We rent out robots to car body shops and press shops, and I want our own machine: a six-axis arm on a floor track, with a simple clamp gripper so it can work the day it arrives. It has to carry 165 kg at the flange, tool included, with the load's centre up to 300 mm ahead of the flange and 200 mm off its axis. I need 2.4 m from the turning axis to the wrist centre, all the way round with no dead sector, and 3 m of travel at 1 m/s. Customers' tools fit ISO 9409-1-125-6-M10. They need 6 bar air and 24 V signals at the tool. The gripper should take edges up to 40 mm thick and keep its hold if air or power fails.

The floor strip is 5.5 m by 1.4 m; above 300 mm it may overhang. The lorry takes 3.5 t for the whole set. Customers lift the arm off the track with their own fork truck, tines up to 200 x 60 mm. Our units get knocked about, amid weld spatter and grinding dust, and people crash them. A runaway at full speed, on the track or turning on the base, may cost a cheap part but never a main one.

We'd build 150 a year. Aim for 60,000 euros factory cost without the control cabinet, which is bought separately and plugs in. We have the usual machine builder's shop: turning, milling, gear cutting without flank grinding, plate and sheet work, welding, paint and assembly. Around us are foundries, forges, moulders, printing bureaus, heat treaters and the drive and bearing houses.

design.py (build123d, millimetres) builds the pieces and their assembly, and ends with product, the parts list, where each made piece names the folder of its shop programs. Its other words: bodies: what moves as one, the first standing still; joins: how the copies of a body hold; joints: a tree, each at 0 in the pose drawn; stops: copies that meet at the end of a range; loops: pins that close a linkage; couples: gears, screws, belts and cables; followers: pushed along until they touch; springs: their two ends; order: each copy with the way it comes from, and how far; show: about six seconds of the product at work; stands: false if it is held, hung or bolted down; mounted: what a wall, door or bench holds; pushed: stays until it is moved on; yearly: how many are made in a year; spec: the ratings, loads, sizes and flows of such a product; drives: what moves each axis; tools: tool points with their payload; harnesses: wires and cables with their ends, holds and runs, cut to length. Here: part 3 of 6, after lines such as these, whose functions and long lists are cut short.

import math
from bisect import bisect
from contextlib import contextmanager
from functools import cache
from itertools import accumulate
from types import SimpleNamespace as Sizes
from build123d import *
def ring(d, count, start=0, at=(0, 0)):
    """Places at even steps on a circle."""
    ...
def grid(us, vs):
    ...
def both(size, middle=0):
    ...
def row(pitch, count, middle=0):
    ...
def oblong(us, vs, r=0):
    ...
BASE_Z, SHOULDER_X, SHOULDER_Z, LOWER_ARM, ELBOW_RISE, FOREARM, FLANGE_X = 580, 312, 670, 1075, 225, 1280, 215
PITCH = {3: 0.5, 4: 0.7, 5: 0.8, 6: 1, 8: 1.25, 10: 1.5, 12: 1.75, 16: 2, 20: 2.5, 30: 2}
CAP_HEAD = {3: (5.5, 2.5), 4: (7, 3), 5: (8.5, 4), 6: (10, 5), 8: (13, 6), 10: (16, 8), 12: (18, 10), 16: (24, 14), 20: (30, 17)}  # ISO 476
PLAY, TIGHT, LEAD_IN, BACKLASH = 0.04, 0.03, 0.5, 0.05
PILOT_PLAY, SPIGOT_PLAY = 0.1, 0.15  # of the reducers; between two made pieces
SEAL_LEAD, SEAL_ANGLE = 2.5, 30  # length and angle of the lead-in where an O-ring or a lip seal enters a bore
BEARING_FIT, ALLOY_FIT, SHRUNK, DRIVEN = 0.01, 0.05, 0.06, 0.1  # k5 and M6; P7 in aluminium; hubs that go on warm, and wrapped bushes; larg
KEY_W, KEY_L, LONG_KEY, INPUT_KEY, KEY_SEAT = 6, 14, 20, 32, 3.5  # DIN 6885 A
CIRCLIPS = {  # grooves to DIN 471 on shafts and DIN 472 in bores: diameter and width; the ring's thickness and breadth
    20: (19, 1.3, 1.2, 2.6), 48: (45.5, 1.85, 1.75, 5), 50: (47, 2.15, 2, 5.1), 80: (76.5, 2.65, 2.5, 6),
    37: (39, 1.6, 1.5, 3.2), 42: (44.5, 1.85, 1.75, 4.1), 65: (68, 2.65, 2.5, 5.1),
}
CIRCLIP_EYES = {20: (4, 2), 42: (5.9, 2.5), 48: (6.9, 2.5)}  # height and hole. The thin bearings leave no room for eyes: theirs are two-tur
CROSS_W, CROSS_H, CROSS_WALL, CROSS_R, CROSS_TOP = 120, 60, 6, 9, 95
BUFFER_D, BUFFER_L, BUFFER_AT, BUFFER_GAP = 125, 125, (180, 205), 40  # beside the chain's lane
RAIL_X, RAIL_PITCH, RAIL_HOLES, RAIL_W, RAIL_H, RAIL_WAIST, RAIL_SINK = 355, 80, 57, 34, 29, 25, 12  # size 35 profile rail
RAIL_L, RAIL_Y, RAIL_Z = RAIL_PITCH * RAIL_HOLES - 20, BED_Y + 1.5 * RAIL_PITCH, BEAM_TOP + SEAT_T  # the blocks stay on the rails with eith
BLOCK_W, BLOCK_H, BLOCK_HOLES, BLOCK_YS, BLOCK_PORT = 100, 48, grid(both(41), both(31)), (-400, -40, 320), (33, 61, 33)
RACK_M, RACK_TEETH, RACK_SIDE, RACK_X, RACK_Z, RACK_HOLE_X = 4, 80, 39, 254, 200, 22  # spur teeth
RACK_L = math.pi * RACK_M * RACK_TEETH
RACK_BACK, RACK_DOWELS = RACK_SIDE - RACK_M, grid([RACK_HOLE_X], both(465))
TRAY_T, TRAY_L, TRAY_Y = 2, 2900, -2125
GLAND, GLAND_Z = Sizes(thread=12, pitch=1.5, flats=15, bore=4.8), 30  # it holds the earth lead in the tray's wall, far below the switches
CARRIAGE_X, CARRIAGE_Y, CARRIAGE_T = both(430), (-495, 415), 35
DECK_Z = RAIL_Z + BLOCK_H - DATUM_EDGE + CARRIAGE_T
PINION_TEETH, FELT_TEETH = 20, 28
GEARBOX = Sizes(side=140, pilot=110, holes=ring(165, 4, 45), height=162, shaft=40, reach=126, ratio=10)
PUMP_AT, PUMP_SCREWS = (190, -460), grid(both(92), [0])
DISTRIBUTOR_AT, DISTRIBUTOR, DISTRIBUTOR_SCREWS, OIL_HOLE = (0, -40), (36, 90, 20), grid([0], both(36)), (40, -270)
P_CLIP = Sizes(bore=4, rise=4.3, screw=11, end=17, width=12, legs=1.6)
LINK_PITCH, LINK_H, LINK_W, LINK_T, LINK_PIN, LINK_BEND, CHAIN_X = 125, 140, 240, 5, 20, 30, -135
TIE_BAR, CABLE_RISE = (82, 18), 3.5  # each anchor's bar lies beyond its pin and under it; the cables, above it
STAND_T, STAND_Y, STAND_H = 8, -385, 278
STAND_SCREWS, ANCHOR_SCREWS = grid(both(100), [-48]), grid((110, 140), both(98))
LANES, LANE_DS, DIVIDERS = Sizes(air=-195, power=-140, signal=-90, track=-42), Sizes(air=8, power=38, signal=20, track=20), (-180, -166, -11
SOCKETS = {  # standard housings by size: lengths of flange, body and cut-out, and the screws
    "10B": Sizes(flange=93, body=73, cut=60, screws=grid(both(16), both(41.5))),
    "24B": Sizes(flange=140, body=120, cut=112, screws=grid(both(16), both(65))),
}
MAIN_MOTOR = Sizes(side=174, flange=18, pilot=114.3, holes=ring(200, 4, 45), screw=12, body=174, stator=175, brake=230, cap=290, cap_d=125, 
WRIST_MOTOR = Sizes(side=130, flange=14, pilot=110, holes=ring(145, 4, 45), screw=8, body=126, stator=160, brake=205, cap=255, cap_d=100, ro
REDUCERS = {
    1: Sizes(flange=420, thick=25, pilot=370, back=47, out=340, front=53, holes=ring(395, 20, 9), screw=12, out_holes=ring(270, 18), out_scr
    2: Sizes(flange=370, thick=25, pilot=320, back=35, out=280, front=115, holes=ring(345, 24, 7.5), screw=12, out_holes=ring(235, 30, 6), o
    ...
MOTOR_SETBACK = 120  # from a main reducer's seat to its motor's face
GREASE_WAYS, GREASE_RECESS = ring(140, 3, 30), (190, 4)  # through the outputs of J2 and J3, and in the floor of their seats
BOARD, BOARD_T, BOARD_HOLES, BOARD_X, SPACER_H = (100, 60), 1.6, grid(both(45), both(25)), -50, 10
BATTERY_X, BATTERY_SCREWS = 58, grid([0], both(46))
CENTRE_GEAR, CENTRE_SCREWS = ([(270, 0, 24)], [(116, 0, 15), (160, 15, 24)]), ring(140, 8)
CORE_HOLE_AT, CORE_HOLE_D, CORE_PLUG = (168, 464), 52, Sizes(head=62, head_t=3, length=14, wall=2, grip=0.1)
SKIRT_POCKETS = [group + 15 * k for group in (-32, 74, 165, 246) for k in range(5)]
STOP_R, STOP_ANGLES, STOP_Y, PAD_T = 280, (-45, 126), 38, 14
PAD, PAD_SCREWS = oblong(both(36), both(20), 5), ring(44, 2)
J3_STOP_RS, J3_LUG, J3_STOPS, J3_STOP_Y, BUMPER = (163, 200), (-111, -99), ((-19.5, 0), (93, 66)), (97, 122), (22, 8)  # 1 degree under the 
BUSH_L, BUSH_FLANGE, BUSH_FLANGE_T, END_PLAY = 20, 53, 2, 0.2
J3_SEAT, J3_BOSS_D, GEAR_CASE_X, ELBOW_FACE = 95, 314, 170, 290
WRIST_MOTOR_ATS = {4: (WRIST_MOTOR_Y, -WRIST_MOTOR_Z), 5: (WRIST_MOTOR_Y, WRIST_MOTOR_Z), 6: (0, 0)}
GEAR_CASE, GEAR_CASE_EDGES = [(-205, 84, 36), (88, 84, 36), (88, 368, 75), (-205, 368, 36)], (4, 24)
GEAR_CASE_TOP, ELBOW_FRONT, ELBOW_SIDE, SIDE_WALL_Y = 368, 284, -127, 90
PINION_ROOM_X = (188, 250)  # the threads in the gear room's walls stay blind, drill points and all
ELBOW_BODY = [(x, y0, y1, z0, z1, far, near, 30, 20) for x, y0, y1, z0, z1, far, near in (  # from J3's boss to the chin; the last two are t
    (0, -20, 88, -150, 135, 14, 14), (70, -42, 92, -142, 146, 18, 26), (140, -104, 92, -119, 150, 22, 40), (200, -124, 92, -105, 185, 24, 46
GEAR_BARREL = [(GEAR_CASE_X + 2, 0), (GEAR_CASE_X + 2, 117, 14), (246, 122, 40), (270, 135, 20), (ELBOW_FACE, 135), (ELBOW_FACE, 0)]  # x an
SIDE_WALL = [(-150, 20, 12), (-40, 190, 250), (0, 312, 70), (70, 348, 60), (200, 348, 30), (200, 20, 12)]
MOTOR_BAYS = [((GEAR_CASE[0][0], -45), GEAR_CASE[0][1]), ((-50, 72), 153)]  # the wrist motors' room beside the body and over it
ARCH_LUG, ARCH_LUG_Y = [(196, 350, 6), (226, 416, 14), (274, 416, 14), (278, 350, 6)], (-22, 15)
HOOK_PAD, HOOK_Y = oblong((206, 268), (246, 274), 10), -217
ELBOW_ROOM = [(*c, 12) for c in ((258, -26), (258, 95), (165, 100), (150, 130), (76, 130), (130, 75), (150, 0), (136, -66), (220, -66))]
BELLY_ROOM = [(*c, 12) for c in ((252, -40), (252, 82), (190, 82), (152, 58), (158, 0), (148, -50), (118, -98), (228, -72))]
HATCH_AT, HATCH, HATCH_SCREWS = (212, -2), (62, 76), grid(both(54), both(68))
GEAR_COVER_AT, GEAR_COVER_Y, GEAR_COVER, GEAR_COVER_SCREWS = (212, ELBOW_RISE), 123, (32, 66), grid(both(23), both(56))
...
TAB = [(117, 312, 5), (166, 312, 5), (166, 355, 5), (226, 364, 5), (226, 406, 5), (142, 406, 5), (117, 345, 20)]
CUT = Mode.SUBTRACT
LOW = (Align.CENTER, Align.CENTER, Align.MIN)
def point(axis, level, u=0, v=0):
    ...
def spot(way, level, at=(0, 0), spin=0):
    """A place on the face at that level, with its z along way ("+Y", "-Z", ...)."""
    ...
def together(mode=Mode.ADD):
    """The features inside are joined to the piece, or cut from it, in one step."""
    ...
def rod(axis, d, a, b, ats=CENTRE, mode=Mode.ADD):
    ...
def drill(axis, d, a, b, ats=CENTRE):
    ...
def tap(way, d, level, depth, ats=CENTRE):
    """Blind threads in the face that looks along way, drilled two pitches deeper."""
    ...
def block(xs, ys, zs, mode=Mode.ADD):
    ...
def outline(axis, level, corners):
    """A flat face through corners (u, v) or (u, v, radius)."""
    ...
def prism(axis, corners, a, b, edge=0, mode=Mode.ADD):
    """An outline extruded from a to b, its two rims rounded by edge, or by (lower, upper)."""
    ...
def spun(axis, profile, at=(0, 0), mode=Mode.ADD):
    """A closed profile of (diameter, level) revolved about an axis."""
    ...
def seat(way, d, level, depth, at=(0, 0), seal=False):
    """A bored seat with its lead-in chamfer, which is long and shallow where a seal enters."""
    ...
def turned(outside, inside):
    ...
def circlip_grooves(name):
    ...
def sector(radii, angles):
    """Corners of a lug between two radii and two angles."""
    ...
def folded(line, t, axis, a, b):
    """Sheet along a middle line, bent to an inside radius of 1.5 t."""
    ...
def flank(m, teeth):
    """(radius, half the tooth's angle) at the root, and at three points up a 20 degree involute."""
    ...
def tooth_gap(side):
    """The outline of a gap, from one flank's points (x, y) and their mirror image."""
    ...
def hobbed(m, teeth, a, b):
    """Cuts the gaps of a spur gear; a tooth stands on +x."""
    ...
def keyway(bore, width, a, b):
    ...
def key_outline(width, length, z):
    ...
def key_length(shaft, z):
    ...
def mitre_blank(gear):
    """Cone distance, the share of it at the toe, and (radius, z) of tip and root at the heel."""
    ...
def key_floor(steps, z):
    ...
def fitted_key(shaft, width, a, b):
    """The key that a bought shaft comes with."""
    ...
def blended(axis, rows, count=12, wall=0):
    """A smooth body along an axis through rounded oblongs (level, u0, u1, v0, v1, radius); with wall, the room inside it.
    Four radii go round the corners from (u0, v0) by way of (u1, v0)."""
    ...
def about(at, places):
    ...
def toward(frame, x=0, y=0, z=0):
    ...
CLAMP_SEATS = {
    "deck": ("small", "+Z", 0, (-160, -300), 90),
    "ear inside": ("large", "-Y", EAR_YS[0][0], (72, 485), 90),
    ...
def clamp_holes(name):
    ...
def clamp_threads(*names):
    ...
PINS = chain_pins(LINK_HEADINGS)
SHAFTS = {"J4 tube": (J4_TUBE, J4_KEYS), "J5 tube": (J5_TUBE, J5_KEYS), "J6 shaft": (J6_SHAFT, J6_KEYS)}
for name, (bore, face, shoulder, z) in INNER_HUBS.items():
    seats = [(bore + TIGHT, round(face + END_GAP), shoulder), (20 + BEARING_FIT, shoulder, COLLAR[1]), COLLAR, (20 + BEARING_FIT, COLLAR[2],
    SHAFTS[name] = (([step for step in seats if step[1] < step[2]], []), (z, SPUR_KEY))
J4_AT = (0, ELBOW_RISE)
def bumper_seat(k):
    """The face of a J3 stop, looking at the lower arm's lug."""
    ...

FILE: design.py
@cache
def elbow_casting():
    motor_face = J3_SEAT - MOTOR_SETBACK
    with BuildPart() as housing:
        add(blended("X", ELBOW_BODY, 24))
        for ys, z in MOTOR_BAYS:
            block((-40, GEAR_CASE_X + 1), ys, (z, GEAR_CASE_TOP), CUT)
        spun("Y", [(0, motor_face + 2), (262, motor_face + 2), (280, ELBOW_SIDE), (0, ELBOW_SIDE)], mode=CUT)  # bay of the J3 motor
        revolve(outline("Z", 0, [(0, motor_face), (J3_BOSS_D / 2, motor_face, 24), (J3_BOSS_D / 2, J3_SEAT), (0, J3_SEAT)]), Axis.Y)
        prism("Y", oblong(both(HATCH[0] + 2, HATCH_AT[0]), both(HATCH[1] + 2, HATCH_AT[1]), 10), ELBOW_SIDE, -80)
        prism("X", GEAR_CASE, GEAR_CASE_X, ELBOW_FRONT - 2, edge=GEAR_CASE_EDGES)
        revolve(outline("Z", ELBOW_RISE, GEAR_BARREL), Axis((0, *J4_AT), (1, 0, 0)))
        prism("Y", SIDE_WALL, 70, SIDE_WALL_Y, edge=9)
        with together():
            prism("Y", ARCH_LUG, *ARCH_LUG_Y, edge=3)
            prism("Y", HOOK_PAD, HOOK_Y, GEAR_CASE[0][0] + 12)
        with Locations(Location(Plane((ELBOW_FRONT, J3_SEAT, -25), z_dir=(0.72, 0.2, -0.66)))):  # the chin's facet
            Box(500, 500, 100, align=LOW, mode=CUT)
        with together():
            for angles in J3_STOPS:
                prism("Y", sector(J3_STOP_RS, angles), J3_SEAT - 10, J3_STOP_Y[1])
            prism("Y", oblong(both(GEAR_COVER[0], GEAR_COVER_AT[0]), both(GEAR_COVER[1], GEAR_COVER_AT[1]), 8), J3_SEAT, GEAR_COVER_Y)
        prism("Y", oblong(both(20, GEAR_COVER_AT[0]), both(42, GEAR_COVER_AT[1]), 10), 80, GEAR_COVER_Y, mode=CUT)  # window on the wheels of J4 and J5
        with together():
            rod("Y", 22, 80, ELBOW_BOSS_Y, ELBOW_BOSSES)
            rod("Z", 22, CHIN_BOSS_Z, CHIN_BOSS_Z + 20, [CHIN_HOLE])
            prism("Y", ELBOW_RIB, 80, ELBOW_RIB_Y, edge=2)
        with together(CUT):
            drill("Y", 250, motor_face + 28, J3_SEAT)  # grease room of J3
            drill("X", 208, PINION_ROOM_X[0], 256, [J4_AT])  # gear room of the wrist drives
            drill("X", FOREARM_SPIGOT - 8, 250, ELBOW_FACE, [J4_AT])
            prism("X", oblong((-191, -50), both(124, ELBOW_RISE), 45), *PINION_ROOM_X, mode=CUT)
            prism("Y", oblong(both(44, HATCH_AT[0]), both(58, HATCH_AT[1]), 16), ELBOW_SIDE, -50, mode=CUT)  # lightening pocket
            prism("Y", BELLY_ROOM, -70, 2, edge=5, mode=CUT)
            prism("Y", ELBOW_ROOM, -5, 66, edge=5, mode=CUT)
    return housing.part

@cache
def make_elbow_housing():
    j3, motor_face = REDUCERS[3], J3_SEAT - MOTOR_SETBACK
    with BuildPart() as housing:
        add(elbow_casting())
        with together(CUT):
            seat("+Y", j3.pilot, J3_SEAT, 38, seal=True)
            tap("+Y", j3.screw, J3_SEAT, 21, j3.holes)
            seat("-Y", MAIN_MOTOR.pilot, motor_face, 30, seal=True)
            tap("-Y", MAIN_MOTOR.screw, motor_face, 20, MAIN_MOTOR.holes)
            seat("+X", FOREARM_SPIGOT, ELBOW_FACE, 36, J4_AT)
            tap("+X", 12, ELBOW_FACE, 29, about(J4_AT, FOREARM_SCREWS))
            for at in about(J4_AT, WRIST_MOTOR_ATS.values()):
                seat("-X", WRIST_MOTOR.pilot, GEAR_CASE_X, 20, at, seal=True)
                tap("-X", WRIST_MOTOR.screw, GEAR_CASE_X, 12, about(at, WRIST_MOTOR.holes))
            tap("+Z", 8, GEAR_CASE_TOP, 13, about((0, MAST_Y), MAST_SCREWS))
            tap("+Y", 8, ARCH_LUG_Y[1], 19, ARCH_SCREWS)
            tap("-Y", 6, HOOK_Y, 16, HOOK_SCREWS)
            tap("-Y", 5, ELBOW_SIDE, 11, about(HATCH_AT, HATCH_SCREWS))
            tap("+X", 6, ELBOW_FRONT, 14, about(REGULATOR_AT, REGULATOR_SCREWS))
            drill("Y", 8, motor_face, motor_face + 30, [J3_OUTLET])
            drill("Y", 8, GEAR_CASE[0][0], GEAR_CASE[0][0] + 20, GEAR_CASE_PORTS)
            clamp_threads("elbow side")
            tap("+Y", 6, SIDE_WALL_Y, 13, TAB_SCREWS)
            tap("+Y", 5, GEAR_COVER_Y, 11, about(GEAR_COVER_AT, GEAR_COVER_SCREWS))
            tap("+Y", 8, ELBOW_BOSS_Y, 10, ELBOW_BOSSES)  # spare fixing holes
            tap("+X", 8, ELBOW_FRONT, 12, [FRONT_HOLE])
            tap("-Z", 8, CHIN_BOSS_Z, 12, [CHIN_HOLE])
            drill("X", 10, ELBOW_FACE - 10, ELBOW_FACE, about(J4_AT, FOREARM_DOWELS))
        with Locations(*[bumper_seat(k) * Rot(180, 0, 0) for k in (0, 1)]):
            Cylinder(3, 12, align=LOW, mode=CUT)
            Cylinder(2.5, 15, align=LOW, mode=CUT)
    return housing.part


@cache
def make_elbow_hatch():
    with BuildPart() as hatch:
        prism("Z", oblong(both(HATCH[0]), both(HATCH[1]), 8), 0, 3)
        drill("Z", 5.5, 0, 3, HATCH_SCREWS)
    return hatch.part


@cache
def make_gear_cover():
    with BuildPart() as cover:
        prism("Z", oblong(both(GEAR_COVER[0]), both(GEAR_COVER[1]), 8), 0, 3)
        drill("Z", 5.5, 0, 3, GEAR_COVER_SCREWS)
    return cover.part


@cache
def arch_casting():
    with BuildPart() as arch:
        prism("Y", ARCH, *ARCH_Y, edge=(0, ARCH_EDGE))
        prism("Y", ARCH_FOOT, ARCH_LUG_Y[1], ARCH_Y[0])
        with Locations(ARCH_TIP):
            prism("Z", oblong((-CLAMPS["hose"].width / 2, 12), both(14), 8), -24, 0)  # seat of the clamp
    return arch.part


@cache
def make_elbow_arch():
    with BuildPart() as arch:
        add(arch_casting())
        drill("Y", 9, ARCH_LUG_Y[1], ARCH_Y[1], ARCH_SCREWS)
        tap("+Y", 8, ARCH_Y[1], 14, ARCH_HOLES)  # spare fixing holes
        with Locations(ARCH_TIP):
            tap("+Z", 6, 0, 15, ring(CLAMPS["hose"].span, 2))
    return arch.part


@cache
def make_harness_tab():
    with BuildPart() as tab:
        prism("Y", TAB, 0, TAB_T)
        drill("Y", 6.6, 0, TAB_T, TAB_SCREWS)
        drill("Y", 6, 0, TAB_T, clamp_holes("elbow top"))
    return tab.part


@cache
def make_junction_mast():
    with BuildPart() as mast:
        folded(MAST, MAST_T, "Y", *both(MAST_W / 2))
        drill("Z", 9, GEAR_CASE_TOP, GEAR_CASE_TOP + MAST_T, MAST_SCREWS)
        drill("X", 6.6, *both(MAST_T, MAST_X), about((0, JUNCTION_Z), JUNCTION_SCREWS))
    return mast.part


@cache
def make_hose_guard():
    with BuildPart() as guard:
        prism("Y", HOOK, -HOOK_T, 0)
        drill("Y", 6.6, -HOOK_T, 0, HOOK_SCREWS)
    return guard.part


@cache
def make_guard_post():
    with BuildPart() as post:
        block(both(HOOK_POST[0] / 2, HOOK_AT[0]), (0, HOOK_POST[1]), both(HOOK_POST[2] / 2, HOOK_AT[1]))
        drill("Y", 6.6, 0, HOOK_POST[1], HOOK_SCREWS)
    return post.part


@cache
def forearm_casting():
    with BuildPart() as forearm:
        spun("X", [(0, FOREARM_SKIN[0][1]), *FOREARM_SKIN, (0, J4_SEAT)])
        prism("Z", oblong(*map(both, SADDLE_PAD, SADDLE_AT), 6), 50, SADDLE_PAD_Z)
        rod("Z", 22, *both(FOREARM_PORT_R), [FOREARM_PORT])
        spun("X", [(0, FOREARM_ROOM[0][1]), *FOREARM_ROOM, (0, J4_SEAT)], mode=CUT)
    return forearm.part


@cache
def make_forearm():
    j4 = REDUCERS[4]
    with BuildPart() as forearm:
        add(forearm_casting())
        seat("-X", TUBE_BEARING_SEAT, FOREARM_SKIN[0][1], 10)
        seat("+X", j4.pilot, J4_SEAT, j4.back + 1, seal=True)
        seat("+X", TUBE_SEAL[1], SEAL_WALL[1], SEAL_LEAD + TUBE_SEAL[2], seal=True)
        drill("Z", 8, *both(FOREARM_PORT_R), [FOREARM_PORT])
        drill("X", 13.5, ELBOW_FACE, FOREARM_FLANGE, FOREARM_SCREWS)
        for at in FOREARM_DOWELS:
            seat("-X", 10, ELBOW_FACE, FOREARM_FLANGE - ELBOW_FACE, at)
        tap("-X", 6, FOREARM_SKIN[0][1], 15, RETAINER_SCREWS)
        tap("+X", j4.screw, J4_SEAT, 17, j4.holes)
        tap("+Z", 6, SADDLE_PAD_Z, 13, SADDLE_SCREWS)
    return forearm.part


@cache
def make_pack_saddle():
    eye, top = SADDLE_EYE, SADDLE_PAD_Z + SADDLE_T
    ring_section = outline("Z", 0, oblong(both(eye.length / 2), (eye.bore / 2, eye.outside / 2), eye.mouth))
    with BuildPart() as saddle:
        revolve(outline("Y", 0, [(x, -r, *edge) for x, r, *edge in APRON]), Axis.X)
        prism("Z", APRON_PLAN, -20, top + 10, mode=Mode.INTERSECT)
        prism("Y", APRON_HEM, *both(top + 10), mode=Mode.INTERSECT)
        prism("Z", oblong(*[both(half + 6, middle) for half, middle in zip(SADDLE_PAD, SADDLE_AT)], 12), 70, top, edge=(0, 6))
        add(SADDLE_EYE_AT * Solid.revolve(ring_section, 360, Axis.X))
        spun("X", [(0, APRON[0][0]), *[(2 * r, x) for x, r in (APRON[0], APRON[-1])], (0, APRON[-1][0])], mode=CUT)
        prism("Z", oblong(*[both(half + 1, middle) for half, middle in zip(SADDLE_PAD, SADDLE_AT)], 7), 50, SADDLE_PAD_Z, mode=CUT)
        drill("Z", 6.6, SADDLE_PAD_Z, top, SADDLE_SCREWS)
        drill("Z", 11, top - 6, top + 1, SADDLE_SCREWS)
    return saddle.part


@cache
def make_bearing_retainer():
    with BuildPart() as plate:
        add(make_ring(*RETAINER))
        drill("Z", 6.6, 0, RETAINER[2], RETAINER_SCREWS)
    return plate.part


@cache
def make_coupling():
    with BuildPart() as sleeve:
        turned(*COUPLING)
        keyway(COUPLING[1][0][0], KEY_W, *COUPLING[1][0][1:])
    return sleeve.part


# ======== Wrist
def cheek(disc, neck, a, b, mode=Mode.ADD):
    """The keyhole outline of a fork cheek, from a to b along y."""
    with BuildSketch(Plane.XZ.offset(-a)) as shape:
        Circle(disc)
        with Locations((CROSS_X / 2, 0)):
            SlotCenterToCenter(-CROSS_X, 2 * neck)
        fillet([v for v in shape.vertices() if -disc < v.X < 0], 30)
    extrude(shape.sketch, abs(b - a), dir=(0, b - a, 0), mode=mode)


@cache
def fork_casting():
    with BuildPart() as fork:
        add(blended("X", FORK_WAIST))
        prism("Z", FORK_THROAT, *both(DISC_R), mode=CUT)
        add([Rot(0, angle, 0) * Solid.revolve(outline("Z", 0, SNOUT_ROOM), 360, Axis.X) for angle in both(J5_REACH)], mode=CUT)
        spun("X", [(0, FORK_BACK), (186, FORK_BACK), (186, FORK_BACK + 22), (140, FORK_BACK + 40), (0, FORK_BACK + 40)])
        rod("Y", CROSS_BOSS_D, *both(CHEEK_IN), [(CROSS_X, 0)])
        for side in (1, -1):
            cheek(DISC_R, NECK_R, side * CHEEK_IN, side * CHEEK_OUT)
        spun("Y", [(0, -CHEEK_IN), (158, -CHEEK_IN), (150, J5_SEAT - REDUCERS[5].front), (0, J5_SEAT - REDUCERS[5].front)])
        spun("Y", [(0, CHEEK_IN), (126, CHEEK_IN), (110, TILT_SIDE + 3), (0, TILT_SIDE + 3)])
        drill("X", 106, FORK_BACK + 12, CROSS_X)  # room of the mitre gears
        drill("X", 96, FORK_BACK, FORK_BACK + 12)
        drill("Y", 107, *both(MITRE_BACK + 1), [(CROSS_X, 0)])
    return fork.part


@cache
def make_wrist_fork():
    j4, j5 = REDUCERS[4], REDUCERS[5]
    with BuildPart() as fork:
        add(fork_casting())
        for side in (1, -1):
            cheek(82, 49, side * CHEEK_FLOOR, side * CHEEK_OUT, CUT)
        with together(CUT):
            for way, side, x in (("+Y", 1, 0), ("+Y", 1, CROSS_X), ("-Y", -1, CROSS_X)):
                drill("Y", 95, side * QUILL_Y, side * CHEEK_FLOOR, [(x, 0)])
                seat(way, 72, side * QUILL_Y, 46, (x, 0))
                tap(way, 5, side * QUILL_Y, 13, about((x, 0), QUILL_SCREWS))
            drill("Y", 18, *both(CHEEK_FLOOR), [(IDLER_X, 0)])
            drill("Y", HUB_FLANGE + 2, -CHEEK_FLOOR, -HUB_Y)
            seat("-Y", HUB_PILOT, -HUB_Y, 20)
            drill("Y", 11, -CHEEK_FLOOR, -80, j5.out_holes)
            tap("+Y", 5, CHEEK_OUT, 11, FORK_SCREWS)
            tap("-Y", 5, -CHEEK_OUT, 11, FORK_SCREWS)
            drill("Y", 5 - PITCH[5], *both(CHEEK_OUT), FORK_THROUGH)
            seat("-X", 104, FORK_BACK, 14)
            tap("-X", j4.out_screw, FORK_BACK, 23, j4.out_holes)
    return fork.part


@cache
def make_quill():
    with BuildPart() as sleeve:
        turned(*QUILL)
        drill("Z", 5.5, 0, 5, QUILL_SCREWS)
    return sleeve.part


@cache
def make_shaft_washer():
    with BuildPart() as washer:
        add(make_ring(*SHAFT_WASHER))
    return washer.part


@cache
def make_j5_hub():
    with BuildPart() as hub:
        turned(*J5_HUB)
        drill("Z", 11, 0, HUB_T, REDUCERS[5].out_holes)
    return hub.part


@cache
def cover_casting():
    x, z = CLAMP_SEATS["fork"][3]
    with BuildPart() as cover:
        cheek(DISC_R, NECK_R, 0, FORK_COVER_T)
        add(blended("X", COVER_CROWN, 16))
        revolve(outline("Z", 0, COVER_DOME), Axis.Y)
        prism("Y", oblong(both(14, x), both(33, z), 5), 1, COVER_PAD_T)  # pad of the dress pack's clamp
        rod("Y", 20, 1, COVER_PAD_T - 2, [COVER_PORT])
        drill("Y", COVER_WINDOW, 0, COVER_PAD_T)
    return cover.part


@cache
def make_fork_cover():
    with BuildPart() as cover:
        add(cover_casting())
        with together(CUT):
            drill("Y", 5.5, 0, FORK_COVER_T, FORK_SCREWS)
            drill("Y", 8, 0, COVER_PAD_T, [COVER_PORT])
            drill("Y", END_POCKET[0], 0, END_POCKET[1], [(CROSS_X, 0)])
            tap("+Y", 4, COVER_DOME[-1][1], 9, WRIST_CAP_SCREWS)
            tap("+Y", 6, COVER_PAD_T, 13, clamp_holes("fork"))
    return cover.part


@cache
def make_wrist_cap():
    with BuildPart() as cap:
        add(make_ring(*WRIST_CAP))
        drill("Z", 4.5, 0, WRIST_CAP[2], WRIST_CAP_SCREWS)
    return cap.part


@cache
def make_wrist_sleeve():
    rim = CHEEK_OUT + FORK_COVER_T
    with BuildPart() as room:
        add(blended("X", SLEEVE_ROWS, 18, SLEEVE_T))
        drill("Y", 14, rim, rim + 30, SLEEVE_SCREWS)  # bosses that stand on the cover's rim
    with BuildPart() as sleeve:
        add(blended("X", SLEEVE_ROWS, 18))
        for a, b in ([point("Y", FOLD_Y, *at) for at in fold] for fold in SLEEVE_FOLDS):
            revolve(Face(Wire([Edge.make_three_point_arc(a, (a + b) / 2 - point("Y", FOLD_R), b), Edge.make_line(b, a)])), Axis(a, b - a))
        add(room.part, mode=CUT)
        block(both(300), (0, CHEEK_IN + 4), both(200), CUT)
        with together(CUT):
            for edge in (SLEEVE_HEM, SLEEVE_GAP):
                prism("Y", edge, 0, 200, mode=CUT)
            drill("Y", 5.5, rim, rim + 30, SLEEVE_SCREWS)
            drill("Y", 10, rim + 4, rim + 30, SLEEVE_SCREWS)
    return sleeve.part


@cache
def make_wrist_cuff():
    (back, _), (front, _), r = CUFF_FOLDS[0], CUFF_FOLDS[-1], CUFF_BORE / 2
    with BuildPart() as cuff:
        revolve(outline("Z", 0, [(back, r), *CUFF_FOLDS, (front, r)]), Axis.X)
        block((back, J6_SEAT), (r - 2, SNOUT_PAD_Y + STAY_T), both(20))
        drill("X", CUFF_BORE, back, front)
        block((back, J6_SEAT - 2), (0, SNOUT_PAD_Y), both(16.5), CUT)  # seat on the snout's pad
        block((back, front), (-2 * r, 0), both(17), CUT)  # it is open along the stay
        drill("Y", 6.6, 0, 2 * r, SNOUT_SCREWS)
    return cuff.part


@cache
def make_torque_stay():
    with BuildPart() as stay:
        prism("Y", STAY, -STAY_T, 0)
        drill("Y", 6.6, -STAY_T, 0, SNOUT_SCREWS + about((FLANGE_X, 0), FEED_SCREWS))
    return stay.part


@cache
def tilt_casting():
    with BuildPart() as tilt:
        spun("Y", [(0, J5_SEAT), (2 * DISC_R, J5_SEAT), (2 * DISC_R, 56), (184, 74), (120, TILT_SIDE), (0, TILT_SIDE)])
        spun("X", TILT_SNOUT)
        prism("Y", SNOUT_PAD, *both(SNOUT_PAD_Y))
        spun("Y", [(0, J5_SEAT), (152, J5_SEAT), (152, -30), (174, -20), (174, 50), (150, 61), (91, 61), (91, TILT_SIDE), (0, TILT_SIDE)], mode=CUT)
        drill("X", 92, 0, J6_SEAT)
    return tilt.part


@cache
def make_tilt_body():
    j5, j6 = REDUCERS[5], REDUCERS[6]
    with BuildPart() as tilt:
        add(tilt_casting())
        with together(CUT):
            seat("-Y", j5.pilot, J5_SEAT, j5.back + 1, seal=True)
            tap("-Y", j5.screw, J5_SEAT, 16, j5.holes)
            seat("+Y", TILT_BEARING_SEAT, TILT_SIDE, BEARINGS["6914"][2])
            drill("X", 8, -DISC_R, 20 - DISC_R, [TILT_PORT])
            seat("+X", j6.pilot, J6_SEAT, j6.back + 1, seal=True)
            tap("+X", j6.screw, J6_SEAT, 19, j6.holes)
            tap("+Y", 6, SNOUT_PAD_Y, 13, SNOUT_SCREWS)
            tap("-Y", 6, -SNOUT_PAD_Y, 13, SNOUT_SCREWS)
    return tilt.part


@cache
def make_tool_flange():
    with BuildPart() as flange:
        turned(*TOOL_FLANGE)
        drill("Z", 9, -25, 0, REDUCERS[6].out_holes)
        drill("Z", 14, -9, 0, REDUCERS[6].out_holes)
        drill("Z", 10, -25, 0, TOOL_SCREWS)
        drill("Z", 10, -10, 0, TOOL_DOWEL)
    return flange.part


# ======== Gripper
@cache
def gripper_casting():
    with BuildPart() as body:
        add(blended("Z", GRIP_ROWS))
        for side in (1, -1):
            block((GRIP_X, 156), (side * (GRIP_HALF - 1), side * 60), GRIP_Z, CUT)  # flats under the valve
        for pad in GRIP_PADS:
            prism("Y", pad, *both(GRIP_HALF))
        prism("X", oblong(both(35.5), both(56), 5), GRIP_X, GRIP_X + 10)  # the foot bridges the feed-through's pilot bore
        prism("Z", oblong(both(CYLINDER.side / 2, RAM_X), both(36), 6), GRIP_Z[1] - 10, GRIP_Z[1])
        drill("Z", RAM_CORE_D, *GRIP_Z, [(RAM_X, 0)])
        prism("Y", GRIP_ROOM, *both(10), edge=4, mode=CUT)
    return body.part


@cache
def make_tool_eye():
    back = GRIP_Z[1] + CYLINDER.length
    with BuildPart() as eye:
        prism("Y", TOOL_EYE, *both(TOOL_EYE_T / 2))
        drill("Y", 18, *both(TOOL_EYE_T), [TOOL_EYE_HOLE])
        drill("Z", 6.6, back, back + 30, about((RAM_X, 0), CYLINDER.holes))
        drill("Z", 11, back + 10, back + 30, about((RAM_X, 0), CYLINDER.holes))
    return eye.part


@cache
def make_gripper_body():
    with BuildPart() as body:
        add(gripper_casting())
        with together(CUT):
            drill("Z", 32, *GRIP_Z, [(RAM_X, 0)])
            seat("-Z", 34, GRIP_Z[0], RAM_BUSHES[0] + RAM_BUSH_L, (RAM_X, 0))
            drill("X", 11, GRIP_X, GRIP_X + GRIP_BOLTED, GRIP_SCREWS)
            drill("X", 18, GRIP_X + GRIP_BOLTED, GRIP_X + 170, GRIP_SCREWS)
            tap("+Z", 6, GRIP_Z[1], 13, about((RAM_X, 0), CYLINDER.holes))
            tap("+Y", 8, GRIP_HALF, 18, SIDE_SCREWS)
            tap("-Y", 8, -GRIP_HALF, 18, SIDE_SCREWS)
            tap("+Y", 4, GRIP_HALF, 9, about(VALVE_AT, VALVE_SCREWS))
    return body.part


@cache
def make_side_plate():
    with BuildPart() as plate:
        prism("Y", SIDE_PLATE, *both(SIDE_PLATE_T / 2))
        drill("Y", 9, *both(SIDE_PLATE_T), SIDE_SCREWS + JAW_SCREWS)
    return plate.part


def serrated(z):
    for x in SERRATIONS:
        prism("Y", ring(2 * SERRATION, 4, at=(x, z)), *both(GRIP_HALF), mode=CUT)


@cache
def make_fixed_jaw():
    with BuildPart() as jaw:
        prism("Y", FIXED_JAW, *both(GRIP_HALF))
        serrated(FIXED_JAW[0][1])
        tap("+Y", 8, GRIP_HALF, 18, JAW_SCREWS)
        tap("-Y", 8, -GRIP_HALF, 18, JAW_SCREWS)
    return jaw.part


@cache
def make_moving_jaw():
    with BuildPart() as jaw:
        prism("Y", MOVING_JAW, *both(GRIP_HALF - 0.3))
        serrated(MOVING_JAW[0][1])
        drill("Z", JAW_BORE, -180, -140, [(RAM_X, 0)])
    return jaw.part


# ======== Bought parts
@cache
def make_screw(d, length):
    head, key = CAP_HEAD[d]
    with BuildPart() as screw:
        spun("Z", [(0, -length), (d - 0.8, -length), (d, 0.4 - length), (d, 0), (head, 0), (head, 0.9 * d), (head - 0.2 * d, d), (0, d)])
        prism("Z", ring(key / math.cos(math.pi / 6), 6), 0.45 * d, d, mode=CUT)
    return screw.part


@cache
def make_nut(d, flats, height):
    with BuildPart() as nut:
        prism("Z", ring(flats / math.cos(math.pi / 6), 6), 0, height)
        drill("Z", d, 0, height)
    return nut.part


@cache
def make_ring(bore, outside, width):
    """A washer, a dowel, or one ring of a bearing."""
    with BuildPart() as part:
        rod("Z", outside, 0, width)
        if bore:
            drill("Z", bore, 0, width)
    return part.part


@cache
def make_bush(bore, outside, length, flanged=False):
    """A wrapped bush before it is pressed in: its seat closes it, bore and all, to the sizes of its name."""
    with BuildPart() as bush:
        rod("Z", outside + SHRUNK, 0, length)
        if flanged:
            rod("Z", BUSH_FLANGE, length - BUSH_FLANGE_T, length)
        drill("Z", bore + SHRUNK, 0, length)
    return bush.part


@cache
def make_bearing(name, part):
    bore, outside, width = BEARINGS[name]
    ball = 0.3 * (outside - bore)
    with BuildPart() as piece:
        if part != "cage":
            add(make_ring(bore, bore + ball, width) if part == "inner" else make_ring(outside - ball, outside, width))
        with Locations((0, 0, width / 2)):
            Torus((bore + outside) / 4, ball / 2 - 0.02 * (part == "cage"), mode=Mode.ADD if part == "cage" else CUT)
    return piece.part


BEARINGS = {"6004": (20, 42, 12), "6805": (25, 37, 7), "6810": (50, 65, 7), "6914": (70, 100, 16), "6816": (80, 100, 10)}


@cache
def make_key(length):
    with BuildPart() as key:
        prism("X", key_outline(KEY_W, length, 0), 0, KEY_W)
    return key.part


@cache
def make_lip_seal(bore, outside, width):
    with BuildPart() as seal:
        spun("Z", [(outside, 0), (outside, width), (outside - 5, width), (outside - 5, 3), (bore + 7, 3), (bore + 7, width - 1), (bore, width - 3), (bore + 5, 0)])
    return seal.part


@cache
def make_circlip(d):
    floor, _, thick, breadth = CIRCLIPS[d]
    way = math.copysign(1, d - floor)
    with BuildPart() as clip:
        add(make_ring(*sorted((floor, floor + 2 * way * breadth)), thick))
        if d in CIRCLIP_EYES:
            height, hole = CIRCLIP_EYES[d]
            circle = floor + way * (height + 0.2)
            eyes = [ring(circle, 1, angle)[0] for angle in both(math.degrees(math.asin((d / 8 + hole + 1.4) / circle)))]
            rod("Z", height - 0.2, 0, thick, eyes)
            drill("Z", hole, 0, thick, eyes)
        block((0, d), both(d / 16), (0, thick), CUT)
    return clip.part


@cache
def make_cable_gland():
    with BuildPart() as gland:
        spun("Z", [(0, -8), (GLAND.thread, -8), (GLAND.thread, 17), (8, 20), (0, 20)])
        for zs in ((0, 4), (8, 15)):
            prism("Z", ring(GLAND.flats / math.cos(math.pi / 6), 6), *zs)
        drill("Z", GLAND.bore, -8, 20)
    return gland.part


@cache
def make_sleeve_half(size):
    sleeve, clamp = SLEEVES[size], CLAMPS[size]
    waist, shoulder = clamp.bore / 2, clamp.length / 2
    side = [(waist, shoulder, 0), (sleeve.collar / 2, shoulder, 0), (sleeve.collar / 2, shoulder + sleeve.lip, 1), (sleeve.bore / 2, shoulder + sleeve.lip, sleeve.lip)]
    with BuildPart() as half:
        revolve(outline("Z", 0, side + [(r, -y, edge) for r, y, edge in side[::-1]]), -Axis.Y, 180)
    return half.part


@cache
def make_p_clip():
    with BuildPart() as clip:
        rod("Y", 2 * P_CLIP.rise - 0.2, *both(P_CLIP.width / 2), [(0, P_CLIP.rise)])
        block((0, P_CLIP.end), both(P_CLIP.width / 2), (0, P_CLIP.legs))
        drill("Y", P_CLIP.bore, *both(P_CLIP.width), [(0, P_CLIP.rise)])
        drill("Z", 5.3, 0, P_CLIP.legs, [(P_CLIP.screw, 0)])
    return clip.part


@cache
def make_o_ring(pilot):
    with BuildPart() as seal:
        Torus(pilot / 2 - 0.9, 1.5)
    return seal.part


def o_ring_groove(pilot, z):
    spun("Z", [(pilot - 4.8, z - 2), (pilot, z - 2), (pilot, z + 2), (pilot - 4.8, z + 2)], mode=CUT)


@cache
def make_grease_nipple():
    with BuildPart() as nipple:
        spun("Z", [(0, -6), (8, -6), (8, 0), (5, 5), (4.5, 7), (6.5, 8.5), (4, 11), (0, 11)])
        prism("Z", ring(12, 6), 0, 4)
    return nipple.part


@cache
def make_core_plug():
    plug = CORE_PLUG
    with BuildPart() as cap:
        rod("Z", plug.head, 0, plug.head_t)
        fillet(cap.edges().sort_by(Axis.Z)[-1], plug.wall)
        rod("Z", CORE_HOLE_D + plug.grip, -plug.length, 0)
        chamfer(cap.edges().sort_by(Axis.Z)[0], 2 * LEAD_IN)
        drill("Z", CORE_HOLE_D - 2 * plug.wall, -plug.length, 0)
    return cap.part


@cache
def make_grease_plug():
    with BuildPart() as plug:
        spun("Z", [(0, -8), (6.8, -8), (8, -7.4), (8, 0), (0, 0)])
        prism("Z", ring(4 / math.cos(math.pi / 6), 6), -3, 0, mode=CUT)
    return plug.part


@cache
def make_mitre(name):
    """A straight mitre gear: its apex at the origin, its hub toward +z, a tooth on +x."""
    gear, root2 = MITRES[name], math.sqrt(2)
    cone, toe, heel = mitre_blank(gear)
    side = [(r * math.cos(a) - cone, r * math.sin(a)) for r, half in flank(gear.m, gear.teeth * root2) for a in [math.pi / gear.teeth / root2 - half]]
    cutter = Solid.make_loft([Plane(Vector(1, 0, 1) * (k * cone / root2), (1, 0, -1), (1, 0, 1)) * tooth_gap([(k * h, k * v) for h, v in side]) for k in (toe - 0.05, 1.05)], ruled=True)
    with BuildPart() as mitre:
        nose = min(gear.hub, gear.bore + 7)
        spun("Z", [(gear.bore, heel[1][1] * toe), *[(2 * r * toe, z * toe) for r, z in heel[::-1]], *[(2 * r, z) for r, z in heel],
                   (gear.hub, heel[1][1] + 1), (gear.hub, MITRE_BACK - 1), (nose, MITRE_BACK), (gear.bore, MITRE_BACK)])
        add([Rot(0, 0, 360 * (k + 0.5) / gear.teeth) * cutter for k in range(gear.teeth)], mode=CUT)
        keyway(gear.bore, KEY_W, 0, MITRE_BACK)
    return mitre.part


MOTORS = {"Main": MAIN_MOTOR, "Wrist": WRIST_MOTOR}


def power_socket(motor):
    return (motor.body / 2 + 20, 0, 30 - motor.stator)


def encoder_socket(motor):
    return (motor.cap_d / 2 + 18, 0, 26 - motor.cap)


@cache
def make_motor(size, part):
    """An AC servo motor: its face at z = 0, its shaft toward +z, its sockets toward +x."""
    m = MOTORS[size]
    race = m.shaft + 28
    with BuildPart() as piece:
        if part == "stator":
            prism("Z", oblong(both(m.side / 2), both(m.side / 2), 12), -m.flange, 0)
            prism("Z", [(*c, 6) for c in ring(m.body / math.cos(math.pi / 8), 8, 22.5)], -m.stator, -m.flange)
            spun("Z", [(0, 0), (m.pilot - PLAY, 0), (m.pilot - PLAY, 9), (m.pilot - 2, 10), (0, 10)])
            o_ring_groove(m.pilot, 5)
            rod("X", m.plug + 3, 0, power_socket(m)[0], [power_socket(m)[1:]])
            spun("Z", [(0, 10), (m.shaft + 0.2, 10), (m.shaft + 0.2, -4), (race, -4), (race, -20), (m.rotor + 2, -20), (m.rotor + 2, 16 - m.stator), (race, 16 - m.stator), (race, -m.stator), (0, -m.stator)], mode=CUT)
            drill("Z", m.screw * 1.125, -m.flange, 0, m.holes)
        elif part == "rotor":
            rod("Z", m.shaft, 20 - m.cap, m.reach)
            rod("Z", m.rotor, 22 - m.stator, -22)
            rod("Z", m.rotor, -m.stator - 20, -m.stator - 12)  # brake disc
            fitted_key(m.shaft, m.key, m.reach - 34, m.reach - 2)
        elif part == "bearing":
            spun("Z", [(m.shaft + 0.1, -7), (race - 0.1, -7), (race - 0.1, 7), (m.shaft + 0.1, 7)])
        elif part == "brake":
            rod("Z", m.body - 6, -m.brake, -m.stator)
            drill("Z", m.shaft + 2, -m.brake, -m.stator)
            drill("Z", m.rotor + 2, -m.stator - 20.3, -m.stator - 11.7)
        else:
            rod("Z", m.cap_d, -m.cap, -m.brake)
            fillet(piece.edges().sort_by(Axis.Z)[0], 12)
            rod("X", 20, 0, encoder_socket(m)[0], [encoder_socket(m)[1:]])
            drill("Z", m.shaft + 2, 18 - m.cap, -m.brake)
    return piece.part

@cache
def make_reducer(axis, part):
    """A cycloidal reducer with its own main bearings: the case's seat at z = 0, the output toward +z."""
    r = REDUCERS[axis]
    race, top = r.out - 26, r.thick - 2
    with BuildPart() as piece:
        if part == "case":
            spun("Z", [(r.out + 0.4, -r.back), (r.pilot - 2, -r.back), (r.pilot - PILOT_PLAY, 1 - r.back), (r.pilot - PILOT_PLAY, 0), (r.flange, 0), (r.flange, r.thick), (r.out + 0.4, r.thick)])
            o_ring_groove(r.pilot, -8)
            drill("Z", r.screw * 1.125, 0, r.thick, r.holes)
            if axis == 5:
                rod("Z", r.pilot - 2, -r.back, 2 - r.back)
                drill("Z", SHAFT_WASHER[1] + 2, -r.back, 0)
        elif part == "bearing":
            spun("Z", [(race + 0.2, -6), (r.out + 0.4, -6), (r.out + 0.4, 6), (race + 0.2, 6)])
        elif part == "output":
            spun("Z", [(0, -r.back), (r.out - PILOT_PLAY, -r.back), (r.out - PILOT_PLAY, r.front - 1), (r.out - 2, r.front), (0, r.front)])
            for z in (9 - r.back, top - 6):
                spun("Z", [(race, z - 6.1), (r.out, z - 6.1), (r.out, z + 6.1), (race, z + 6.1)], mode=CUT)
            drill("Z", r.hub + 0.4, -r.back, r.front - 12 * (axis != 5))
            drill("Z", r.hub + 10.4, -0.1, 6.1)
            if axis == 4:
                rod("Z", 104 - PLAY, r.front, r.front + 11)
                drill("Z", 58, 0, r.front + 11)
                drill("Z", 65 - BEARING_FIT, FRONT_BEARING_X - J4_SEAT, r.front + 11)
                circlip_grooves("J4 reducer output")
                drill("Z", 10.5, -r.back, r.front, r.out_holes)
            else:
                drill("Z", r.out_screw, r.front - 2 * r.out_screw, r.front, r.out_holes)
            if axis == 1:
                drill("Z", 104, 0, r.front)
            if axis == 5:
                seat("+Z", HUB_PILOT, r.front, 7)
            if axis in (2, 3):
                drill("Z", 24, -r.back, r.front, GREASE_WAYS)
            if axis == 6:
                rod("Z", 60 - PLAY, r.front, r.front + 6)
        else:
            rod("Z", r.hub, -r.back - 3 * (axis != 5), r.front - 13)
            rod("Z", r.hub + 10, 0, 6)  # the input's own bearing
            if axis == 1:
                rod("Z", CENTRE_GEAR[1][0][0] - PLAY, -r.back - 12, 0)
                drill("Z", 104, -r.back - 12, r.front)
                drill("Z", 8, -r.back - 3, 15 - r.back, CENTRE_SCREWS)
            elif axis == 4:
                rod("Z", 96, -70, -r.back - 2)
                drill("Z", TUBE_NOSE, -70, -34)
                keyway(TUBE_NOSE, KEY_W, -70, -34)
                drill("Z", 58, -70, r.front)
            elif axis == 5:
                drill("Z", J5_INPUT_BORE, -r.back, r.front)
                keyway(J5_INPUT_BORE, KEY_W, -r.back, r.front)
            elif axis == 6:
                rod("Z", 26, MITRE_BACK - J6_SEAT, 0)
                rod("Z", MITRE_BORE + TIGHT, 26 - J6_SEAT, 0)
                fitted_key(MITRE_BORE, KEY_W, 36 - J6_SEAT, 56 - J6_SEAT)
            else:
                rod("Z", r.hub, 20 - MOTOR_SETBACK, 0)
                drill("Z", MAIN_MOTOR.shaft + PLAY, -MOTOR_SETBACK, MAIN_MOTOR.reach + 2 - MOTOR_SETBACK)
                keyway(MAIN_MOTOR.shaft, MAIN_MOTOR.key, -MOTOR_SETBACK, MAIN_MOTOR.reach + 2 - MOTOR_SETBACK)
        if axis == 5 and part in ("output", "input"):
            drill("Z", r.pilot, -r.back, J5_LID - r.back)
    return piece.part


@cache
def make_gearbox(part):
    """The track's planetary gearbox, standing on z = 0."""
    g, m = GEARBOX, MAIN_MOTOR
    with BuildPart() as piece:
        if part == "case":
            prism("Z", oblong(both(g.side / 2 - 2), both(g.side / 2), 8), 0, 18)
            spun("Z", [(0, -30), (g.pilot - 2, -30), (g.pilot - PLAY, -29), (g.pilot - PLAY, 0), (132, 0), (132, 90), (124, 94), (124, g.height), (0, g.height)])
            prism("Z", oblong(both(m.side / 2), both(m.side / 2), 12), g.height - 26, g.height)
            spun("Z", [(0, -30), (50.2, -30), (50.2, 10), (100, 10), (100, 100.2), (70, 100.2), (70, g.height), (0, g.height)], mode=CUT)
            seat("+Z", m.pilot, g.height, 12, seal=True)
            drill("Z", 10, 0, 18, g.holes)
            drill("Z", m.screw, g.height - 26, g.height, m.holes)
        elif part == "output":
            spun("Z", [(0, 1 - g.reach), (g.shaft + TIGHT, 1 - g.reach), (g.shaft + TIGHT, 60 - g.reach), (50, 60 - g.reach), (50, 10.2), (99.6, 10.2), (99.6, 80), (0, 80)])
            fitted_key(g.shaft, 12, 5 - g.reach, 55 - g.reach)
            drill("Z", 16, -g.reach, 37 - g.reach)  # DIN 332 DR M16
        else:
            spun("Z", [(0, 80.5), (99.6, 80.5), (99.6, 100), (60, 100), (60, g.height - 20), (0, g.height - 20)])
            drill("Z", m.shaft + PLAY, g.height - m.reach - 2, g.height)
            keyway(m.shaft, m.key, g.height - m.reach - 2, g.height)
    return piece.part


@cache
def make_felt_pinion(part):
    low = RACK_Z - DECK_Z
    with BuildPart() as piece:
        if part == "wheel":
            rod("Z", RACK_M * (FELT_TEETH + 2), low, low + 36)
            hobbed(RACK_M, FELT_TEETH, low, low + 36)
            drill("Z", 12.2, low, low + 36)
        else:
            spun("Z", [(0, low - 5), (22, low - 5), (22, low - 0.3), (12, low - 0.3), (12, low + 36.3), (20, low + 36.3), (20, -CARRIAGE_T), (12, -CARRIAGE_T), (12, 0), (0, 0)])
    return piece.part


@cache
def make_oil_pump(part):
    with BuildPart() as piece:
        if part == "tank":
            prism("Z", oblong(both(72), both(32), 12), 12, 148, edge=5)
        else:
            prism("Z", oblong(both(104), both(34), 5), 0, 12)
            block((-82, -72), both(25), (12, 150))
            prism("Z", oblong((-82, 30), both(34), 6), 148, 232, edge=3)
            drill("Z", 9, 0, 12, PUMP_SCREWS)
    return piece.part


@cache
def make_oil_distributor():
    with BuildPart() as unit:
        prism("Z", oblong(both(DISTRIBUTOR[0] / 2), both(DISTRIBUTOR[1] / 2), 2), 0, DISTRIBUTOR[2])
        drill("Z", 6.6, 0, DISTRIBUTOR[2], DISTRIBUTOR_SCREWS)
    return unit.part


def rail_section(play):
    w, n, h = RAIL_W / 2 + play, RAIL_WAIST / 2 + play, RAIL_H
    half = [(w, -play), (w, 0.45 * h), (n, 0.58 * h), (n, 0.68 * h), (w, 0.8 * h), (w, 0.95 * h + play), (w - 0.05 * h, h + play)]
    return half + [(-u, v) for u, v in half[::-1]]


@cache
def make_rail():
    holes = grid([0], row(RAIL_PITCH, RAIL_HOLES))
    with BuildPart() as rail:
        prism("Y", rail_section(0), *both(RAIL_L / 2))
        drill("Z", 9, 0, RAIL_H, holes)
        drill("Z", 14, RAIL_H - RAIL_SINK, RAIL_H, holes)
    return rail.part


@cache
def make_guide_block():
    with BuildPart() as runner:
        block(both(34), both(53), (7.5, BLOCK_H))
        block(both(BLOCK_W / 2), both(53), (BLOCK_H - 18, BLOCK_H))
        block(both(BLOCK_PORT[0]), both(69), (7.5, BLOCK_H - 2))
        prism("Y", rail_section(0.15), *both(70), mode=CUT)
        drill("Z", 10, BLOCK_H - 18, BLOCK_H, BLOCK_HOLES)
    return runner.part


@cache
def make_rack():
    """Its pitch line is the y axis, with a gap at the origin."""
    pitch, slope = math.pi * RACK_M, math.tan(math.radians(20))
    tooth = [(x, sign * (pitch / 4 - BACKLASH / 2 + x * slope)) for sign in (-1, 1) for x in (1.25 * RACK_M, -RACK_M)[::-sign]]
    edge = [(x, y + middle) for middle in row(pitch, RACK_TEETH) for x, y in tooth]
    end, back, holes = RACK_L / 2 - 0.1, RACK_BACK, grid([RACK_HOLE_X], row(RACK_L / 8, 8))
    with BuildPart() as rack:
        prism("Z", [(back, -end), (1.25 * RACK_M, -end), *edge, (1.25 * RACK_M, end), (back, end)], 0, RACK_SIDE)
        drill("Z", 9, 0, RACK_SIDE, holes)
        drill("Z", 8, 0, RACK_SIDE, RACK_DOWELS)
        drill("Z", 15, RACK_SIDE - 9, RACK_SIDE, holes)
    return rack.part


@cache
def make_buffer():
    with BuildPart() as buffer:
        spun("Z", [(0, -18), (12, -18), (12, 0), (BUFFER_D, 0), (BUFFER_D, BUFFER_L - 20), (BUFFER_D - 20, BUFFER_L), (0, BUFFER_L)])
    return buffer.part


@cache
def make_bumper():
    d, height = BUMPER
    with BuildPart() as bumper:
        spun("Z", [(0, -10), (6, -10), (6, 0), (d, 0), (d, height - 2), (d - 4, height), (0, height)])
    return bumper.part


@cache
def make_stop_pad():
    with BuildPart() as pad:
        prism("Z", PAD, 0, PAD_T)
        drill("Z", 6.6, 0, PAD_T, PAD_SCREWS)
        drill("Z", 11, 6, PAD_T, PAD_SCREWS)
    return pad.part


@cache
def make_chain_link(kind="link"):
    """Outer plates at the origin, inner plates and pins one pitch along x; z points into the bend. The two anchors are half links with a foot."""
    r, out, mid, inner = LINK_H / 2, LINK_W / 2, LINK_W / 2 - LINK_T, LINK_W / 2 - 2 * LINK_T - 0.5
    pin = LINK_PITCH * (kind == "link")
    foot = {"fixed": CROSS_TOP + TRAY_T - PINS[0][1], "moving": PINS[-1][1] - DECK_Z - STAND_H}.get(kind)
    with BuildPart() as link:
        for s in (1, -1):
            if kind == "link":
                block((40, pin - 40), (s * inner, s * out), both(r))
                block((0, 40), (s * mid, s * out), both(r))
                rod("Y", 9, s * out, s * (out + 2.5), grid(both(10, pin / 2), both(r - 8)))  # heads of the cross bars' screws
                block((pin - 40, pin), (s * inner, s * (mid - 0.5)), both(r))
            elif kind == "fixed":
                prism("Y", [(-155, foot), (-75, foot), (-40, -r), (-40, 55), (-155, -45)], s * inner, s * (mid - 0.5))
            else:
                prism("Y", [(155, foot), (75, foot), (30, 60), (30, -62), (155, 30)], s * mid, s * out)
            if kind != "fixed":
                rod("Y", LINK_H, s * mid, s * out)
                rod("Y", 15, s * out, s * (out + 3), ring(78, 3, 60))  # heads of the stop bolts
                drill("Y", 9, s * mid, s * out, ring(78, 3))
                drill("Y", LINK_PIN, s * mid, s * out)
            if kind != "moving":
                rod("Y", LINK_H, s * inner, s * (mid - 0.5), [(pin, 0)])
                if kind == "link":
                    drill("Y", LINK_H + 3, s * (mid - 0.5), s * out, [(pin, 0)])
                    drill("Y", LINK_H + 3, s * inner, s * mid)
                rod("Y", LINK_PIN - 0.2, s * inner, s * (out + 2), [(pin, 0)])
        if kind == "link":
            block((8, pin - 8), both(inner - 1), (7 - r, 10 - r))  # cover plate
            block(both(16, pin / 2), both(inner + 1), (7 - r, 14 - r))
            block(both(16, pin / 2), both(inner + 1), (r - 7, r))
            for x in DIVIDERS:
                block(both(36, pin / 2), both(1.5, x - CHAIN_X), (9 - r, r - 6))
        else:
            way = 1 if kind == "moving" else -1
            block((way * 80, way * 155), both(out if way > 0 else mid - 0.5), (foot, foot - way * 6))
            block(both(6, way * TIE_BAR[0]), both(out if way > 0 else mid - 0.5), (way * TIE_BAR[1], way * (TIE_BAR[1] + 5)))
            for x, d in zip(vars(LANES).values(), vars(LANE_DS).values()):  # a saddle for each cable
                block(both(6, way * TIE_BAR[0]), both(6, x - CHAIN_X), (way * (d / 2 - CABLE_RISE), way * (TIE_BAR[1] + 1)))
            drill("Z", 9, foot, foot - way * 6, [(way * u, v) for u, v in ANCHOR_SCREWS])
    return link.part


@cache
def make_socket(size):
    """A heavy-duty bulkhead connector; its panel's face is z = 0."""
    housing = SOCKETS[size]
    with BuildPart() as socket:
        prism("Z", oblong(both(21.5), both(housing.flange / 2), 3), 0, 4)
        prism("Z", oblong(both(21.5), both(housing.body / 2), 3), 4, 26)
        prism("Z", oblong(both(17.5), both(housing.cut / 2 - 0.5), 3), -20, 0)
        drill("Z", 4.5, 0, 4, housing.screws)
    return socket.part


@cache
def make_backup_socket():
    with BuildPart() as socket:
        rod("Z", 8, -14, 12)
        prism("Z", ring(13, 6), 0, 3)
    return socket.part


@cache
def make_air_union():
    with BuildPart() as union:
        rod("Z", 17, -22, 22)
        prism("Z", ring(25, 6), 0, 6)
        drill("Z", 6, -22, 22)
    return union.part


@cache
def make_proximity_switch():
    with BuildPart() as switch:
        rod("Z", 12, -108, 12)
        prism("Z", ring(19, 6), 0, 4)
    return switch.part


@cache
def make_battery_box():
    with BuildPart() as box:
        prism("Z", oblong(both(42), both(52), 6), 0, 5)
        prism("Z", oblong(both(37.5), both(37.5), 6), -70, 9)
        drill("Z", 4.5, 0, 5, BATTERY_SCREWS)
    return box.part


@cache
def make_battery_board():
    with BuildPart() as board:
        block(both(BOARD[0] / 2), both(BOARD[1] / 2), (0, BOARD_T))
        drill("Z", 3.2, 0, BOARD_T, BOARD_HOLES)
    return board.part


@cache
def make_spacer():
    with BuildPart() as spacer:
        prism("Z", ring(6.35, 6), 0, SPACER_H)
        rod("Z", 3, -6, 0)
        drill("Z", 3, SPACER_H - 7, SPACER_H)
    return spacer.part


@cache
def make_junction_box():
    """The dress pack's end housing: its back at x = 0, its underside at z = 0."""
    with BuildPart() as box:
        prism("Z", oblong((0, JUNCTION.d), both(JUNCTION.length / 2), JUNCTION.d / 2 - 1), 0, JUNCTION.height, edge=(3, 14))
        with Locations(JUNCTION_OUTLET * Rot(180, 0, 0)):
            Cylinder(18, 30, align=LOW)
        drill("X", 6, 0, 12, JUNCTION_SCREWS)
    return box.part


@cache
def make_feed_through(part):
    """The rotor lies along z, and the stator along x."""
    with BuildPart() as piece:
        if part == "rotor":
            turned(*FEED_ROTOR)
            drill("Z", 11, 0, FEED_H, FEED_FIXING)
            drill("Z", 18, 25, FEED_H, FEED_FIXING)
            drill("Z", 10.2, 0, 12, TOOL_DOWEL)
            drill("Z", 10, FEED_H - 10, FEED_H, FACE_DOWEL)
            tap("+Z", 10, FEED_H, 23, FACE_SCREWS)
            tap("+Z", 10, FEED_H, 33, GRIP_SCREWS)
        else:
            with BuildPart(mode=Mode.PRIVATE) as hood_block:
                prism("Z", FEED_HOOD, *both(32), edge=4)
            add(Rot(FEED_INLET_TURN, 0, 0) * hood_block.part)
            rod("X", *FEED_RING)
            block(FEED_RING[1:], (-SNOUT_PAD_Y, 0), both(16))
            drill("X", FEED_D + 0.2, *FEED_RING[1:])
            drill("Y", 6, -SNOUT_PAD_Y, 12 - SNOUT_PAD_Y, FEED_SCREWS)
    return piece.part


@cache
def make_regulator():
    with BuildPart() as unit:
        block(both(40), both(14), (0, 4))
        prism("Z", oblong(both(24), both(24), 5), 4, 52)
        spun("Y", [(0, -72), (22, -72), (38, -58), (38, -24), (30, 24), (30, 50), (0, 50)], (0, 28))  # bowl and knob
        rod("Z", 42, 52, 68)  # gauge
        drill("Z", 6.6, 0, 4, REGULATOR_SCREWS)
    return unit.part


@cache
def make_valve():
    with BuildPart() as valve:
        prism("Z", oblong(both(18), both(26), 2), 0, VALVE_H)
        prism("Z", oblong(both(14), both(46), 2), 1, VALVE_H - 1)  # a coil at each end
        drill("Z", 4.5, 0, VALVE_H, VALVE_SCREWS)
    return valve.part


@cache
def make_check_block():
    with BuildPart() as unit:
        prism("Z", oblong(both(18), both(26), 2), 0, CHECK_H)
        drill("Z", 4.5, 0, CHECK_H, VALVE_SCREWS)
    return unit.part


@cache
def make_hose_connector():
    with BuildPart() as connector:
        rod("Z", PORT.d, -6, 0)
        prism("Z", ring(15, 6), 0, 5)
        rod("Z", 12, 0, CONNECTOR_H)
        drill("Z", 4, -6, CONNECTOR_H)
    return connector.part


@cache
def make_cylinder(part):
    """The gripper's air cylinder: its back at z = 0, its rod toward +z, its ports toward -y."""
    c = CYLINDER
    with BuildPart() as piece:
        if part == "body":
            for a, b in ((0, 16), (c.length - 16, c.length)):
                prism("Z", oblong(both(c.side / 2), both(c.side / 2), 7.5), a, b)
            rod("Z", c.barrel, 0, c.length)
            drill("Z", 6.8, 0, c.length, c.holes)
            block((0, c.side / 2 - 0.5), both(6), (16, c.length - 16))
            drill("Z", 5.2, 16, c.length - 16, ring(c.side - 3, 1))  # the sensor's groove
            drill("Z", c.rod + 0.2, 16, c.length)
            drill("Y", PORT.d, -c.side / 2, PORT.depth - c.side / 2, grid([0], PORT_ZS))
        elif part == "switch":
            rod("Z", 5.1, 45, 75, ring(c.side - 3, 1))
            block((c.side / 2 - 0.5, c.side / 2 + 10), both(6), (45, 75))
        else:
            rod("Z", c.rod, 17, c.length + 8)
            drill("Z", 10, c.length - 8, c.length + 8)
    return piece.part


# ======== Where each copy sits, what it moves with, and the order of assembly
# Screws are class 12.9, set with thread locker, as are the rod's and the ram's threads. Keyed gears go on warm. Flanges that close
# a grease room without an O-ring are laid in anaerobic sealant. Locker and sealant are no pieces or joins here
PLACES, BODIES, JOINS, ORDER, SCREWS = {}, {"bed": []}, [], [], set()
BENCH = [ORDER]
UP, DOWN = Vector(0, 0, 1), Vector(0, 0, -1)


def put_unit(parts, way, travel=120, **how):
    """One step of the order: parts are (piece, body, place). Gives the copies' names."""
    names = []
    for piece, body, place in parts:
        PLACES.setdefault(piece, []).append(place)
        names.append(f"{piece}-{len(PLACES[piece])}")
        BODIES.setdefault(body, []).append(names[-1])
    BENCH[-1].append({"put": names, **(how or {"from": list(way), "travel": travel})})
    return names


def put(piece, body, *places, way=1, travel=120, join=(), **how):
    """Copies that come from way: a vector, or 1 or -1 along their own z. join: (kind, copy, ...)."""
    way = toward(places[0], z=way) if isinstance(way, int) else way
    names = put_unit([(piece, body, place) for place in places], way, travel, **how)
    JOINS.extend([name, other, join[0]] for name in names for other in join[1:])
    return names[0]


@contextmanager
def group(name, way, travel):
    BENCH.append([])
    yield
    steps = BENCH.pop()
    BENCH[-1] += [{"group": name, "steps": steps}, {"put": ["@" + name], "from": list(way), "travel": travel}]


def screws(d, length, body, frame, way, level, ats, sideways=0, clear=2, kind="Screw"):
    """Cap screws in a face; under an overhang they are brought in sideways, from so far out."""
    SCREWS.add((kind, d, length))
    places, middle = [frame * spot(way, level, at) for at in ats], frame * spot(way, level)
    if not sideways:
        return put(f"{kind} M{d}x{length}", body, *places, travel=length + clear)
    for place in places:
        put(f"{kind} M{d}x{length}", body, place, path=[list(toward(place, z=1) * (length + 2)), list((place.position - middle.position).normalized() * sideways)])


def bearing(name, place, outer, inner, way, housing=None, shaft=None, cage=None, travel=90):
    """Its rings sit on the bodies outer and inner. Gives both rings' names."""
    rings = put_unit([(f"Bearing {name} {part}", body, place) for part, body in (("outer", outer), ("inner", inner), ("cage", cage or outer))], toward(place, z=way), travel)
    JOINS.extend([race, seat_of, "press"] for race, seat_of in zip(rings, (housing, shaft)) if seat_of)
    return rings[:2]


def key(shaft, k, body, place, **how):
    steps, zs = SHAFTS[shaft]
    put(f"Parallel key {key_length(shaft, zs[k])}", body, place * Pos(key_floor(steps, zs[k]), 0, zs[k]), way=toward(place, x=1), travel=5, **how)


def circlip(piece, k, body, frame, way=1, travel=60, **how):
    d, z, side = GROOVES[piece][k]
    put(f"Circlip {d}", body, frame * spot("+Z" if side > 0 else "-Z", z), way=way, travel=travel, **how)


def motor(size, name, body, place, turn=0, phase=0, pinion=None, cages=(None, None)):
    """A servo motor with its O-ring, pinion and screws; turn sets its sockets and phase its key."""
    m, case = MOTORS[size], place * Rot(0, 0, turn)
    with group(f"{name} motor", toward(place, z=-1), 110):
        parts = [(f"{size} motor stator", body, case), (f"{size} motor rotor", f"{name} rotor", place * Rot(0, 0, phase)), (f"{size} motor brake", body, case), (f"{size} motor encoder", body, case)]
        parts += [(f"{size} motor bearing", cage or body, case * Pos(0, 0, z)) for cage, z in zip(cages, (-12, 8 - m.stator))]
        copies = put_unit(parts, toward(place, z=-1))
        put(f"O-ring {m.pilot:.0f}", body, place * Pos(0, 0, 5), in_place="opened")  # stretched over the pilot
        if pinion:
            put(pinion[0], f"{name} rotor", pinion[1], way=toward(place, z=1), join=("press", copies[1]))
    screws(m.screw, {12: 35, 8: 25}[m.screw], body, case, "-Z", -m.flange, m.holes)
    DRIVES[name] = Sizes(stator=copies[0], rotor=copies[1], encoder=copies[3], frame=case, motor=m)
